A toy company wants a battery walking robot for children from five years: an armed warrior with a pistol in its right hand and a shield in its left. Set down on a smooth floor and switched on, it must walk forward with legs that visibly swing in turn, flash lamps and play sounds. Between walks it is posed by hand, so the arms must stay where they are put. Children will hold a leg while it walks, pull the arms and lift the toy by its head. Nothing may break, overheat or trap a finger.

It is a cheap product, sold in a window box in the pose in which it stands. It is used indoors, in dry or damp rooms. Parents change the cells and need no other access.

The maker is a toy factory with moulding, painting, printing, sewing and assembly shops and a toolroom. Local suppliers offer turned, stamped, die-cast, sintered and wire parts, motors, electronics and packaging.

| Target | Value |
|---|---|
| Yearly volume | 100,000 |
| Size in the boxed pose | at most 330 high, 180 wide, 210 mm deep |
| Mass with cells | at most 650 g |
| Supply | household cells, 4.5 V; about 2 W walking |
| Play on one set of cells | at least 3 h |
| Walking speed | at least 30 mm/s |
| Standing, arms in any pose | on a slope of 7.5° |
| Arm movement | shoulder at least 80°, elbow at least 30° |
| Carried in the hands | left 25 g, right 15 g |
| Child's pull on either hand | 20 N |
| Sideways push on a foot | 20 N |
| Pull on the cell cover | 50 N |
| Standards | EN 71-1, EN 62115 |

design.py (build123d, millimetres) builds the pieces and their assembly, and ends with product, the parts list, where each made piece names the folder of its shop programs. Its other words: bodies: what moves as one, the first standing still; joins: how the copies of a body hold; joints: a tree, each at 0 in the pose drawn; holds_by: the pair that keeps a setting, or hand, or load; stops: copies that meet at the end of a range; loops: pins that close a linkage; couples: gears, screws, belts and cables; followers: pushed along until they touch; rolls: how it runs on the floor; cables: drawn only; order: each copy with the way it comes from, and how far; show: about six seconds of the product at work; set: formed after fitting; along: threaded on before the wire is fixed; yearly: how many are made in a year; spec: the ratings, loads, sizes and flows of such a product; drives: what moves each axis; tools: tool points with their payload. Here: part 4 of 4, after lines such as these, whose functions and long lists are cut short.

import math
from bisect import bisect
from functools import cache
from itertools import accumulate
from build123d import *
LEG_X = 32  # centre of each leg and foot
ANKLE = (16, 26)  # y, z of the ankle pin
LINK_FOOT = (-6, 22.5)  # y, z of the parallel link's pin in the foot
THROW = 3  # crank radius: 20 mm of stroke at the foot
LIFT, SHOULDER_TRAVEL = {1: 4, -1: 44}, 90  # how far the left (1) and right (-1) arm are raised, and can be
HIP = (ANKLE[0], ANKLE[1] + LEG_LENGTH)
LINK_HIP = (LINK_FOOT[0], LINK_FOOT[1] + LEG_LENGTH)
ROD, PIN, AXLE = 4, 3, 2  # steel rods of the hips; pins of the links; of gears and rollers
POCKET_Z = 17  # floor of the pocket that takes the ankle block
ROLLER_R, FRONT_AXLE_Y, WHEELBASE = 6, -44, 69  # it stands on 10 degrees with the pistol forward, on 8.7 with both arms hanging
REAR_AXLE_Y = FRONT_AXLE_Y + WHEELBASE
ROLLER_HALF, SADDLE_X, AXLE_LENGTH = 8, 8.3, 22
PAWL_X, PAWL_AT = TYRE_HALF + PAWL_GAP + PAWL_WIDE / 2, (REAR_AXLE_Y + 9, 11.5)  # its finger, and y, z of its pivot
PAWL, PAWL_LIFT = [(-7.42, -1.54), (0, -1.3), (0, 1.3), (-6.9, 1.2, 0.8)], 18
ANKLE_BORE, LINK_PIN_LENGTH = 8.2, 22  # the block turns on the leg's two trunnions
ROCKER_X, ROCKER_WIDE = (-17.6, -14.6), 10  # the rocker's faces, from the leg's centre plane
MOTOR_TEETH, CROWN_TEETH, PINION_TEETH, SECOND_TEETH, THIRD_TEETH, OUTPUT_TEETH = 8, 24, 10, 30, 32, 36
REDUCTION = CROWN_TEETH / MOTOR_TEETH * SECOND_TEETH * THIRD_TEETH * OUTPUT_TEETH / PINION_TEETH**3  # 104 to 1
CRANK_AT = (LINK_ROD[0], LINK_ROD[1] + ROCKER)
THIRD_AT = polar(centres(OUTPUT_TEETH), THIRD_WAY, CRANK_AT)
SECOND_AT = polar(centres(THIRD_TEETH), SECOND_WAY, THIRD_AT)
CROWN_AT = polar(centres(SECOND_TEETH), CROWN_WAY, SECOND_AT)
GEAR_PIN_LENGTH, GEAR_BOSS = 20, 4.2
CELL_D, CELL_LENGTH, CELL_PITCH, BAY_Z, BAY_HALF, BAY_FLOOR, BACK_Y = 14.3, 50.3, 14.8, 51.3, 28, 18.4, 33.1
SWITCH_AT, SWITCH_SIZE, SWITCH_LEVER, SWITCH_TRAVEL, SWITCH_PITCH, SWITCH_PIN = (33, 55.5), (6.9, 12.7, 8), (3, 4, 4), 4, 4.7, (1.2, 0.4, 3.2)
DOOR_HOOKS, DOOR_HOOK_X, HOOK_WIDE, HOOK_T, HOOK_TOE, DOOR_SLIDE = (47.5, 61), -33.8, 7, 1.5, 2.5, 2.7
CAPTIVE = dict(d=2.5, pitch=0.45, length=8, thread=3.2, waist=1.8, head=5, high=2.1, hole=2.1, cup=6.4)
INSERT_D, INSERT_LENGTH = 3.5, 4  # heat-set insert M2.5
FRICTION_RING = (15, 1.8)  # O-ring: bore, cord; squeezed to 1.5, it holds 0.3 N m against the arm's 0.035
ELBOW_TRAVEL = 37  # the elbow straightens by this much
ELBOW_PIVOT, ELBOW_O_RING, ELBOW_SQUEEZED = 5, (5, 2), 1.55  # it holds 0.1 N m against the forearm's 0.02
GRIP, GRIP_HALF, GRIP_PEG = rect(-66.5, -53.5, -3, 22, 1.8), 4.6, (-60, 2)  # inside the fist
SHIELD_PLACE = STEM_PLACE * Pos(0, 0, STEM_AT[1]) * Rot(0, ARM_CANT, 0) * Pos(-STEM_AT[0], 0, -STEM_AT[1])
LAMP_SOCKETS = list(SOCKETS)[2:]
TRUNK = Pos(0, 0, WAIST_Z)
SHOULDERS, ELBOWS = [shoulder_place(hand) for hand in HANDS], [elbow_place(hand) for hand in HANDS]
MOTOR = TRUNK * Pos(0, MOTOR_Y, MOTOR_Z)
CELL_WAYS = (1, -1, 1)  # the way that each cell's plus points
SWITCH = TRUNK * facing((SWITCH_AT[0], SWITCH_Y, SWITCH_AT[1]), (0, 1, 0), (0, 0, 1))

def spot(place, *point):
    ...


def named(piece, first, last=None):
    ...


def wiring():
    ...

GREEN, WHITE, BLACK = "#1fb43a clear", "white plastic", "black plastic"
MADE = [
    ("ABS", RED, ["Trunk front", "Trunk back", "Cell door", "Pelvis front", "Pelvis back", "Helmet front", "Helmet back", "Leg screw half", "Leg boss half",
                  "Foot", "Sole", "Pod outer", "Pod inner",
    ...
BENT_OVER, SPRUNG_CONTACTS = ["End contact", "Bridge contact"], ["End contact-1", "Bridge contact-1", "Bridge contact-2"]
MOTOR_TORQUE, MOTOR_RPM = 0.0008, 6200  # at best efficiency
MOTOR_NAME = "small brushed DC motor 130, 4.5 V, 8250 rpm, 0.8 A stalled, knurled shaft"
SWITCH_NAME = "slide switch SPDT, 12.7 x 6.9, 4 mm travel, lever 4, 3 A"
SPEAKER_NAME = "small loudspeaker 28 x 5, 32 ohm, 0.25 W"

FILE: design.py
BOUGHT = {
    "Screw": {"bought": "TAPPING 2.6x8"},
    "Small screw": {"bought": "TAPPING 2.2x6.5"},
    "Door screw": {"bought": "captive pan-head screw M2.5 x 8, waisted shank", "material": "steel", "finish": "zinc steel", "grams": 0.45,
                   "threads": [{"male": True, "d": CAPTIVE["d"], "pitch": CAPTIVE["pitch"], "from": [0, 0, CAPTIVE["thread"] - CAPTIVE["length"]],
                                "to": [0, 0, -CAPTIVE["length"]]}]},
    "Door insert": {"bought": f"INSERT M{CAPTIVE['d']}x{INSERT_LENGTH}"},
    "Gear pin": {"bought": f"ISO2338 {AXLE}x{GEAR_PIN_LENGTH}"},
    "Axle": {"bought": f"ISO2338 {AXLE}x{AXLE_LENGTH}"},
    "Link pin": {"bought": f"ISO2338 {PIN}x{LINK_PIN_LENGTH}"},
    "Shoulder ring": {"bought": "ORING {}x{}".format(*FRICTION_RING)},
    "Elbow ring": {"bought": "ORING {}x{}".format(*ELBOW_O_RING)},
    "Red lamp": {"bought": "LED 3", "finish": "#b3202c clear"},
    "Green lamp": {"bought": "LED 3", "finish": GREEN},
    "Wire sleeve": {"bought": "heat-shrink sleeve 2.4, glue-lined", "material": "polyolefin", "finish": BLACK, "grams": 0.01, "flexible": True},
    "Cell": {"bought": "CELL AA", "grams": 23},
    "Motor can": {"bought": MOTOR_NAME, "material": "steel", "finish": "zinc steel", "grams": 16},
    "Motor shaft": {"bought": MOTOR_NAME, "material": "steel", "finish": "steel", "grams": 0.9},
    "Speaker basket": {"bought": SPEAKER_NAME, "material": "zinc steel", "finish": "zinc steel", "grams": 5.2},
    "Speaker cone": {"bought": SPEAKER_NAME, "material": "paper or polyester film", "finish": "black", "grams": 0.16, "flexible": True},
    "Speaker gasket": {"bought": SPEAKER_NAME, "material": "grey board", "finish": "grey", "grams": 0.08},
    "Speaker terminals": {"bought": SPEAKER_NAME, "material": "epoxy board with solder pads", "finish": "green", "grams": 0.03},
    "Switch body": {"bought": SWITCH_NAME, "material": "zinc steel", "finish": "zinc steel", "grams": 1.54},
    "Switch lever": {"bought": SWITCH_NAME, "material": "pom", "finish": BLACK, "grams": 0.3},
    "Fuse": {"bought": "resettable fuse (PTC), radial, 0.75 A hold, 16 V", "material": "epoxy-coated polymer", "finish": "#d8b020 plastic", "grams": 0.3},
    **{name: {"bought": sold, "material": "PA66", "finish": WHITE, "grams": grams} for name, sold, grams in (
        ("Supply socket", "JST PH header B4B-PH-K-S, 4 ways, 2 A", 0.2), ("Supply plug", "JST PH plug PHR-4 with crimp contacts, 2 A", 0.2),
        ("Motor socket", "JST PH header B2B-PH-K-S, 2 ways, 2 A", 0.1), ("Motor plug", "JST PH plug PHR-2 with crimp contacts, 2 A", 0.1),
        ("Lamp socket", "JST ZH header B2B-ZR, 2 ways, 1 A", 0.06), ("Lamp plug", "JST ZH plug ZHR-2 with crimp contacts, 1 A", 0.05))},
}
X, Y, Z, RIGHTWARD, AHEAD, DOWN = (1, 0, 0), (0, 1, 0), (0, 0, 1), (-1, 0, 0), (0, -1, 0), (0, 0, -1)
SIDES = [(1, "left", 1), (2, "right", -1)]  # copy number, name, hand
CONNECTORS = [(f"{kind} socket-{n}", f"{kind} plug-{n}") for kind, count in (("Supply", 1), ("Motor", 1), ("Lamp", len(LAMP_SOCKETS))) for n in range(1, count + 1)]


def put(copies, way=None, travel=None, **more):
    return {"put": [copies] if isinstance(copies, str) else copies, **({"from": way, "travel": travel} if way else {}), **more}


def group(name, *steps):
    return {"group": name, "steps": list(steps)}


def hinge(name, on, moves, at, axis=X, **more):
    return {"name": name, "type": "hinge", "on": on, "moves": moves, "at": at, "axis": axis, **more}


def arm_axis(n, way):
    """Along the canted axis of a shoulder or elbow: way 1 is to the left, -1 to the right."""
    return tuple(round(way * v, 6) for v in Plane(SHOULDERS[n - 1]).x_dir)


def sleeves(n):
    return named("Wire sleeve", 2 * n - 1, 2 * n)


def leg_bodies_of(n, side):
    return {
        f"{side} link": [f"Link-{n}"],
        f"{side} leg": [f"Leg screw half-{n}", f"Leg boss half-{n}", f"Knee plate-{n}", *named("Screw", 3 * n + 4, 3 * n + 6), f"Screw-{25 + n}"],
        f"{side} foot": [f"Foot-{n}", f"Sole-{n}", f"Ankle block-{n}", f"Link pin-{n}", *named("Axle", 2 * n - 1, 2 * n), *named("Screw", 2 * n - 1, 2 * n),
                         f"Screw-{4 + n}", f"Screw-{23 + n}", f"Brake spring-{n}"],
        f"{side} front roller": [f"Roller-{n}"],
        f"{side} rear roller": [f"Ratchet roller-{n}", f"Tyre-{n}"],
        f"{side} pawl": [f"Pawl-{n}"],
    }


def arm_bodies_of(n, side):
    name = side.title()
    held = ["Shield-1"] if n == 1 else ["Pistol screw half-1", "Pistol boss half-1", "Barrel-1", "Green lamp-3", *sleeves(3), *named("Small screw", 9, 10)]
    return {
        f"{side} arm": [*[f"{piece}-{n}" for piece in ("Pod outer", "Pod inner", "Gem ring", "Lens", "Green lamp", "Shoulder ring", "Elbow ring",
                                                       "Small screw")], *sleeves(n),
                        f"{name} arm outer-1", f"{name} arm inner-1", *named("Small screw", 2 * n + 3, 2 * n + 4)],
        f"{side} forearm": [f"Elbow link-{n}", f"Small screw-{2 + n}",
                            *[f"{name} {piece} {half}-1" for piece in ("forearm", "fist") for half in ("outer", "inner")], *held],
    }


def limb_joints(n, side, hand):
    x = hand * LEG_X
    return [
        hinge(f"{side} link", "trunk", f"{side} link", (x, *LINK_HIP)),
        hinge(f"{side} hip", "trunk", f"{side} leg", (x, *HIP)),
        hinge(f"{side} ankle", f"{side} leg", f"{side} foot", (x, *ANKLE)),
        hinge(f"{side} front roller", f"{side} foot", f"{side} front roller", (x, FRONT_AXLE_Y, ROLLER_R)),
        hinge(f"{side} rear roller", f"{side} foot", f"{side} rear roller", (x, REAR_AXLE_Y, ROLLER_R)),
        hinge(f"{side} pawl", f"{side} foot", f"{side} pawl", (x, *PAWL_AT), range=[-PAWL_LIFT, 2]),
        hinge(f"{side} shoulder", "trunk", f"{side} arm", spot(SHOULDERS[n - 1], 0, 0, 0), arm_axis(n, -1),
              range=[-LIFT[hand], SHOULDER_TRAVEL - LIFT[hand]], holds_by=[f"Shoulder ring-{n}", "Trunk front-1"]),
        hinge(f"{side} elbow", f"{side} arm", f"{side} forearm", spot(ELBOWS[n - 1], 0, 0, 0), arm_axis(n, -1), range=[-ELBOW_TRAVEL, 0],
              holds_by=[f"Elbow ring-{n}", f"Elbow link-{n}"],
              **({"after": {"left shoulder": 50}} if hand > 0 else {})),
    ]


def leg_steps(n, side):
    return group(
        f"{side} leg", put(f"Ankle block-{n}"), put(f"Link-{n}", Z, 50), put(f"Link pin-{n}", X, 25), put(f"Foot-{n}", DOWN, 20),
        put([f"Screw-{4 + n}", f"Screw-{23 + n}"], DOWN, 20),
        group(f"{side} sole", put(f"Sole-{n}"),
              group(f"{side} front roller", put(f"Roller-{n}"), put(f"Axle-{2 * n - 1}", X, 25)), put(f"@{side} front roller", Z, 20),
              group(f"{side} rear roller", put(f"Ratchet roller-{n}"), put(f"Tyre-{n}", RIGHTWARD, 15),
                    put(f"Brake spring-{n}", RIGHTWARD, 10), put(f"Axle-{2 * n}", X, 25)),
              put(f"@{side} rear roller", Z, 20),
              put(f"Pawl-{n}", Z, 15)),
        put(f"@{side} sole", DOWN, 20), put(named("Screw", 2 * n - 1, 2 * n), DOWN, 15),
        put(f"Leg boss half-{n}", RIGHTWARD, 40), put(f"Leg screw half-{n}", X, 40), put([*named("Screw", 3 * n + 4, 3 * n + 6), f"Screw-{25 + n}"], X, 30),
        put(f"Knee plate-{n}", AHEAD, 25))


def arm_steps(n, side, hand):
    name, outside, inside = side.title(), arm_axis(n, hand), arm_axis(n, -hand)
    rearward = tuple(round(v, 4) for v in Plane(ELBOWS[1]).y_dir)
    pistol = [group("pistol", put("Pistol boss half-1"),
                    group("barrel", put("Barrel-1"), put("Green lamp-3", rearward, 10), put(sleeves(3), rearward, 8)), put("@barrel", inside, 15),
                    put("Pistol screw half-1", inside, 25), put(named("Small screw", 9, 10), inside, 15)), put("@pistol", inside, 30)]
    return group(
        f"{side} arm", put(f"{name} arm outer-1"), put(f"Elbow link-{n}", inside, 15), put(f"Elbow ring-{n}", inside, 10),
        put(f"{name} arm inner-1", inside, 20), put(f"Small screw-{n}", inside, 20),
        put(f"{name} forearm outer-1", outside, 30),
        group(f"{side} fist", put(f"{name} fist outer-1"), *(pistol if hand < 0 else []), put(f"{name} fist inner-1", inside, 30)),
        put(f"@{side} fist", inside, 35),
        put(f"{name} forearm inner-1", inside, 35), put(f"Small screw-{2 + n}", inside, 20),
        group(f"{side} pod", put(f"Pod outer-{n}"), put(f"Lens-{n}", outside, 15), put(f"Gem ring-{n}", inside, 15)), put(f"@{side} pod", outside, 30),
        put(f"Pod inner-{n}", inside, 30), put(named("Small screw", 2 * n + 3, 2 * n + 4), inside, 30),
        group(f"{side} lamp", put(f"Green lamp-{n}"), put(sleeves(n), inside, 8)), put(f"@{side} lamp", inside, 15),
        put(f"Shoulder ring-{n}", in_place="opened"))

SHIELD_WAY = tuple(round(v, 4) for v in -Plane(SHIELD_PLACE).y_dir)
product = {
    "name": "Battery walking robot",
    "yearly": 100000,
    "pieces": {**{name: {"folder": name.lower().replace(" ", "_"), "material": material, "finish": finish, **({"set": True} if name in BENT_OVER else {})}
                  for material, finish, names in MADE for name in names}, **BOUGHT},
    "bodies": {
        "trunk": ["Trunk front-1"],
        # Gear, disc and spring turn with the shaft only until the clutch slips
        "crank": ["Crankshaft-1", "Crank-1", "Crank-2", "Output gear-1", "Clutch disc-1", "Clutch spring-1"],
        "third gear": ["Third gear-1"], "second gear": ["Second gear-1"], "crown gear": ["Crown gear-1"], "rotor": ["Motor shaft-1", "Motor pinion-1"],
        "switch": ["Switch lever-1"],
        **{body: copies for n, side, _ in SIDES for body, copies in {**leg_bodies_of(n, side), **arm_bodies_of(n, side)}.items()},
    },
    "joins": [
        ["Motor pinion-1", "Motor shaft-1", "press"], ["Crank-1", "Crankshaft-1", "press"], ["Crank-2", "Crankshaft-1", "press"],
        *[[trim, "Trunk front-1", "glue"] for trim in ("Chevron-1", "Collar-1", "Belly panel-1", "Red lamp-2")], ["Belly dome-1", "Belly panel-1", "glue"],
        *[[trim, "Helmet front-1", "glue"] for trim in ("Faceplate-1", "Bezel-1", "Left ear-1", "Right ear-1", "Red lamp-1")],
        ["Speaker gasket-1", "Trunk back-1", "glue"], ["Door insert-1", "Trunk back-1", "press"], ["Fuse-1", "End contact-2", "solder"],
        *[fixing for header, lead in CONNECTORS for fixing in ([header, "Board-1", "solder"], [lead, header, "press"])],
        *[[strip, "Trunk back-1", "stake"] for strip in named("End contact", 1, 2) + named("Bridge contact", 1, 2)],
        *[[spring, strip, "solder"] for spring, strip in zip(named("Cell spring", 1, 3), SPRUNG_CONTACTS)],
        *[fixing for n, side, _ in SIDES for fixing in (
            [f"Tyre-{n}", f"Ratchet roller-{n}", "press"], [f"Knee plate-{n}", f"Leg boss half-{n}", "glue"], [f"Lens-{n}", f"Pod outer-{n}", "glue"],
            [f"Green lamp-{n}", f"Pod inner-{n}", "glue"],
            [f"{side.title()} fist inner-1", f"{side.title()} fist outer-1", "glue"])],
        *[[sleeve, f"Green lamp-{n}", "glue"] for n in (1, 2, 3) for sleeve in sleeves(n)],
        ["Green lamp-3", "Pistol boss half-1", "glue"], ["Pistol boss half-1", "Right fist outer-1", "glue"],
        ["Pistol screw half-1", "Right fist inner-1", "glue"], ["Shield-1", "Left fist outer-1", "glue"],
    ],
    "joints": [
        hinge("crank", "trunk", "crank", spot(TRUNK, 0, *CRANK_AT)),
        *[hinge(gear, "trunk", gear, spot(TRUNK, 0, *at)) for gear, at in (("third gear", THIRD_AT), ("second gear", SECOND_AT), ("crown gear", CROWN_AT))],
        hinge("rotor", "trunk", "rotor", spot(MOTOR, 0, 0, 0), Z),
        {"name": "switch", "type": "slide", "on": "trunk", "moves": "switch", "at": spot(SWITCH, 0, 0, SWITCH_SIZE[2]), "axis": Z, "range": [0, SWITCH_TRAVEL],
         "holds_by": ["Switch lever-1", "Switch body-1"]},
        *[joint for side in SIDES for joint in limb_joints(*side)],
    ],
    "stops": [
        *[{"joint": "switch", "at": at, "between": ["Switch lever-1", "Switch body-1"]} for at in (0, SWITCH_TRAVEL)],
        *[stop for n, side, hand in SIDES for stop in (
            {"joint": f"{side} pawl", "at": -PAWL_LIFT, "between": [f"Pawl-{n}", f"Foot-{n}"]},
            {"joint": f"{side} shoulder", "at": -LIFT[hand], "between": [f"Pod inner-{n}", "Trunk front-1"]},
            {"joint": f"{side} shoulder", "at": SHOULDER_TRAVEL - LIFT[hand], "between": [f"Pod inner-{n}", "Trunk back-1"]},
            *[{"joint": f"{side} elbow", "at": at, "between": [f"Elbow link-{n}", f"{side.title()} arm outer-1"]} for at in (-ELBOW_TRAVEL, 0)])],
    ],
    "loops": [loop for _, side, hand in SIDES for loop in (
        {"between": [f"{side} link", "crank"], "type": "slot", "along": Z,
         "at": spot(TRUNK, hand * (LEG_X + sum(ROCKER_X) / 2), CRANK_AT[0], CRANK_AT[1] + hand * THROW), "axis": X},
        {"between": [f"{side} link", f"{side} foot"], "at": (hand * LEG_X, *LINK_FOOT), "axis": X})],
    "couples": [
        {"follows": "third gear", "drive": "crank", "ratio": -OUTPUT_TEETH / PINION_TEETH, "between": ["Third gear-1", "Output gear-1"]},
        {"follows": "second gear", "drive": "third gear", "ratio": -THIRD_TEETH / PINION_TEETH, "between": ["Second gear-1", "Third gear-1"]},
        {"follows": "crown gear", "drive": "second gear", "ratio": -SECOND_TEETH / PINION_TEETH, "between": ["Crown gear-1", "Second gear-1"]},
        {"follows": "rotor", "drive": "crown gear", "ratio": CROWN_TEETH / MOTOR_TEETH, "between": ["Motor pinion-1", "Crown gear-1"]},
    ],
    "followers": [{"joint": f"{side} pawl", "between": [f"Pawl-{n}", f"Ratchet roller-{n}"], "toward": 1} for n, side, _ in SIDES],
    "rolls": {"along": AHEAD, "wheels": [wheel for n, side, _ in SIDES
                                         for wheel in ([f"{side} front roller", f"Roller-{n}"], [f"{side} rear roller", f"Tyre-{n}"])]},
    # Torque in N m and speed in degrees a second of the motor, through the train at 60 %; the clutch limits the peak.
    "drives": [{"joint": "crank", "by": ["Motor can-1", "Motor shaft-1"], "rated": round(MOTOR_TORQUE * REDUCTION * 0.6, 2), "peak": 0.11,
                "speed": round(MOTOR_RPM / REDUCTION * 6), "brake": False}],
    # Each fist carries no more than its shield or pistol.
    "tools": [{"on": f"{side.title()} fist outer-1", "at": spot(ELBOWS[n - 1], 0, *GRIP_PEG), "payload_kg": kg}
              for (n, side, _), kg in zip(SIDES, (0.025, 0.015))],
    # One rail: three AA cells, 4.5 V, through a resettable fuse of 0.75 A on the plus contact, the slide switch of 3 A, the supply plug and a reverse diode.
    # It takes up to 0.45 A walking with lamps and sound, 0.6 A while the clutch slips, and 0.9 A as the motor starts.
    # The slide switch breaks the plus lead and so stops everything.
    # Motor: transistor Q1 and a resettable fuse of its own, which holds 0.35 A and trips at 0.7, so that a stall opens it; on the motor plug.
    # Speaker: transistor Q2, on two ways of the supply plug.
    # Lamps: a resistor and a plug each; head, shoulders and pistol flash on three outputs of the chip, the belly's is lit from the rail.
    "cables": wiring(),
    "order": [
        put("Gear case-1"), put(named("Gear pin", 1, 3), X, 35), put(named("Hip rod", 1, 2), X, 50), put("Crank-2", RIGHTWARD, 15),
        group("clutch", put("Crankshaft-1"), put("Clutch disc-1", RIGHTWARD, 20), put("Clutch spring-1", RIGHTWARD, 15)), put("@clutch", X, 35),
        put("Crown gear-1", X, 25), put("Second gear-1", X, 25), put("Output gear-1", X, 25), put("Third gear-1", X, 25),
        group("motor", put(["Motor can-1", "Motor shaft-1"]), put("Motor pinion-1", DOWN, 10)), put("@motor", X, 30),
        put("Gear case lid-1", X, 50), put(named("Screw", 13, 15), X, 25), put("Crank-1", X, 20),
        *[step for n, side, hand in SIDES for step in (leg_steps(n, side), put(f"@{side} leg", (hand, 0, 0), 50))],
        group("front", put("Trunk front-1"), put("Chevron-1", AHEAD, 30), put("Collar-1", Z, 25),
              group("belly", put("Belly panel-1"), put("Belly dome-1", Y, 45)), put("@belly", AHEAD, 50),
              put("Red lamp-2", Y, 40), group("board", put("Board-1"), put([header for header, _ in CONNECTORS], Y, 10)), put("@board", Y, 40),
              put(named("Small screw", 13, 14), Y, 45), put(CONNECTORS[-1][1], Y, 35)),
        put("@front", AHEAD, 60), put("Pelvis front-1", AHEAD, 60),
        *[step for n, side, hand in SIDES for step in (arm_steps(n, side, hand), put(f"@{side} arm", path=[(0, 16, 0), (hand * 60, 0, 0)]))],
        group("head", put("Helmet front-1"), put("Red lamp-1", Y, 30), put(["Faceplate-1", "Bezel-1"], AHEAD, 25), put("Helmet back-1", Y, 30),
              put(named("Screw", 22, 23), Y, 35),
              put("Left ear-1", X, 20), put("Right ear-1", RIGHTWARD, 20)),
        put("@head", Z, 20),
        group("back", put("Trunk back-1"), put([f"Speaker {part}-1" for part in ("basket", "cone", "gasket", "terminals")], AHEAD, 45),
              put("Door insert-1", Y, 10), put(["Switch body-1", "Switch lever-1"], AHEAD, 60), put("Switch strap-1", AHEAD, 45),
              put(named("Small screw", 15, 16), AHEAD, 45), put("End contact-2", Y, 25), put("Fuse-1", AHEAD, 35),
              *[step for n, (strip, way) in enumerate(zip(SPRUNG_CONTACTS, CELL_WAYS), 1) for step in (
                  group(f"contact {n}", put(strip), put(f"Cell spring-{n}", (way, 0, 0), 8)), put(f"@contact {n}", Y, 25))]),
        put([lead for _, lead in CONNECTORS[:-1]], Y, 50),  # from behind, while the back lies open beside the trunk
        put("@back", Y, 60), put(named("Screw", 16, 21), Y, 60), put("Pelvis back-1", Y, 60), put(named("Small screw", 11, 12), Y, 45),
        put("Shield-1", SHIELD_WAY, 40), put(named("Cell", 1, 3), Y, 20), put("Cell door-1", path=[(DOOR_SLIDE, 0, 0), (0, 15, 0)]), put("Door screw-1", Y, 12),
    ],
    "show": [
        {"move": {"switch": SWITCH_TRAVEL}, "seconds": 0.3},
        {"light": True, "move": {"crank": 1080, "roll": 105}, "seconds": 3, "steady": True},
        {"move": {"right shoulder": 40, "right elbow": -35, "left shoulder": 45}, "seconds": 1},
        {"move": {"left elbow": -25}, "seconds": 0.5},
        {"move": {"left elbow": 0}, "seconds": 0.5},
        {"move": {"right shoulder": 0, "right elbow": 0, "left shoulder": 0}, "seconds": 1},
    ],
    "spec": {
        "size": [163, 187, 298],
        "grams": 520,
        "volts": 4.5,
        "watts": 2,
        # A child's hand at the fist and sideways on a foot; the pull on a cell door.
        "loads": [*[{"joint": f"{side} {joint}", "newtons": 20} for _, side, _ in SIDES for joint in ("shoulder", "elbow")],
                  {"on": "Foot-1", "newtons": 20, "way": X, "at": (LEG_X, ANKLE[0], POCKET_Z)},
                  {"on": "Cell door-1", "newtons": 50, "way": Y, "at": spot(TRUNK, 0, BACK_Y, BAY_Z)}],
        "work": [{"drive": "crank", "by": "motor", "out": "left hip", "travel": 10.4, "newtons": 165, "rated": 50}],
    },
}
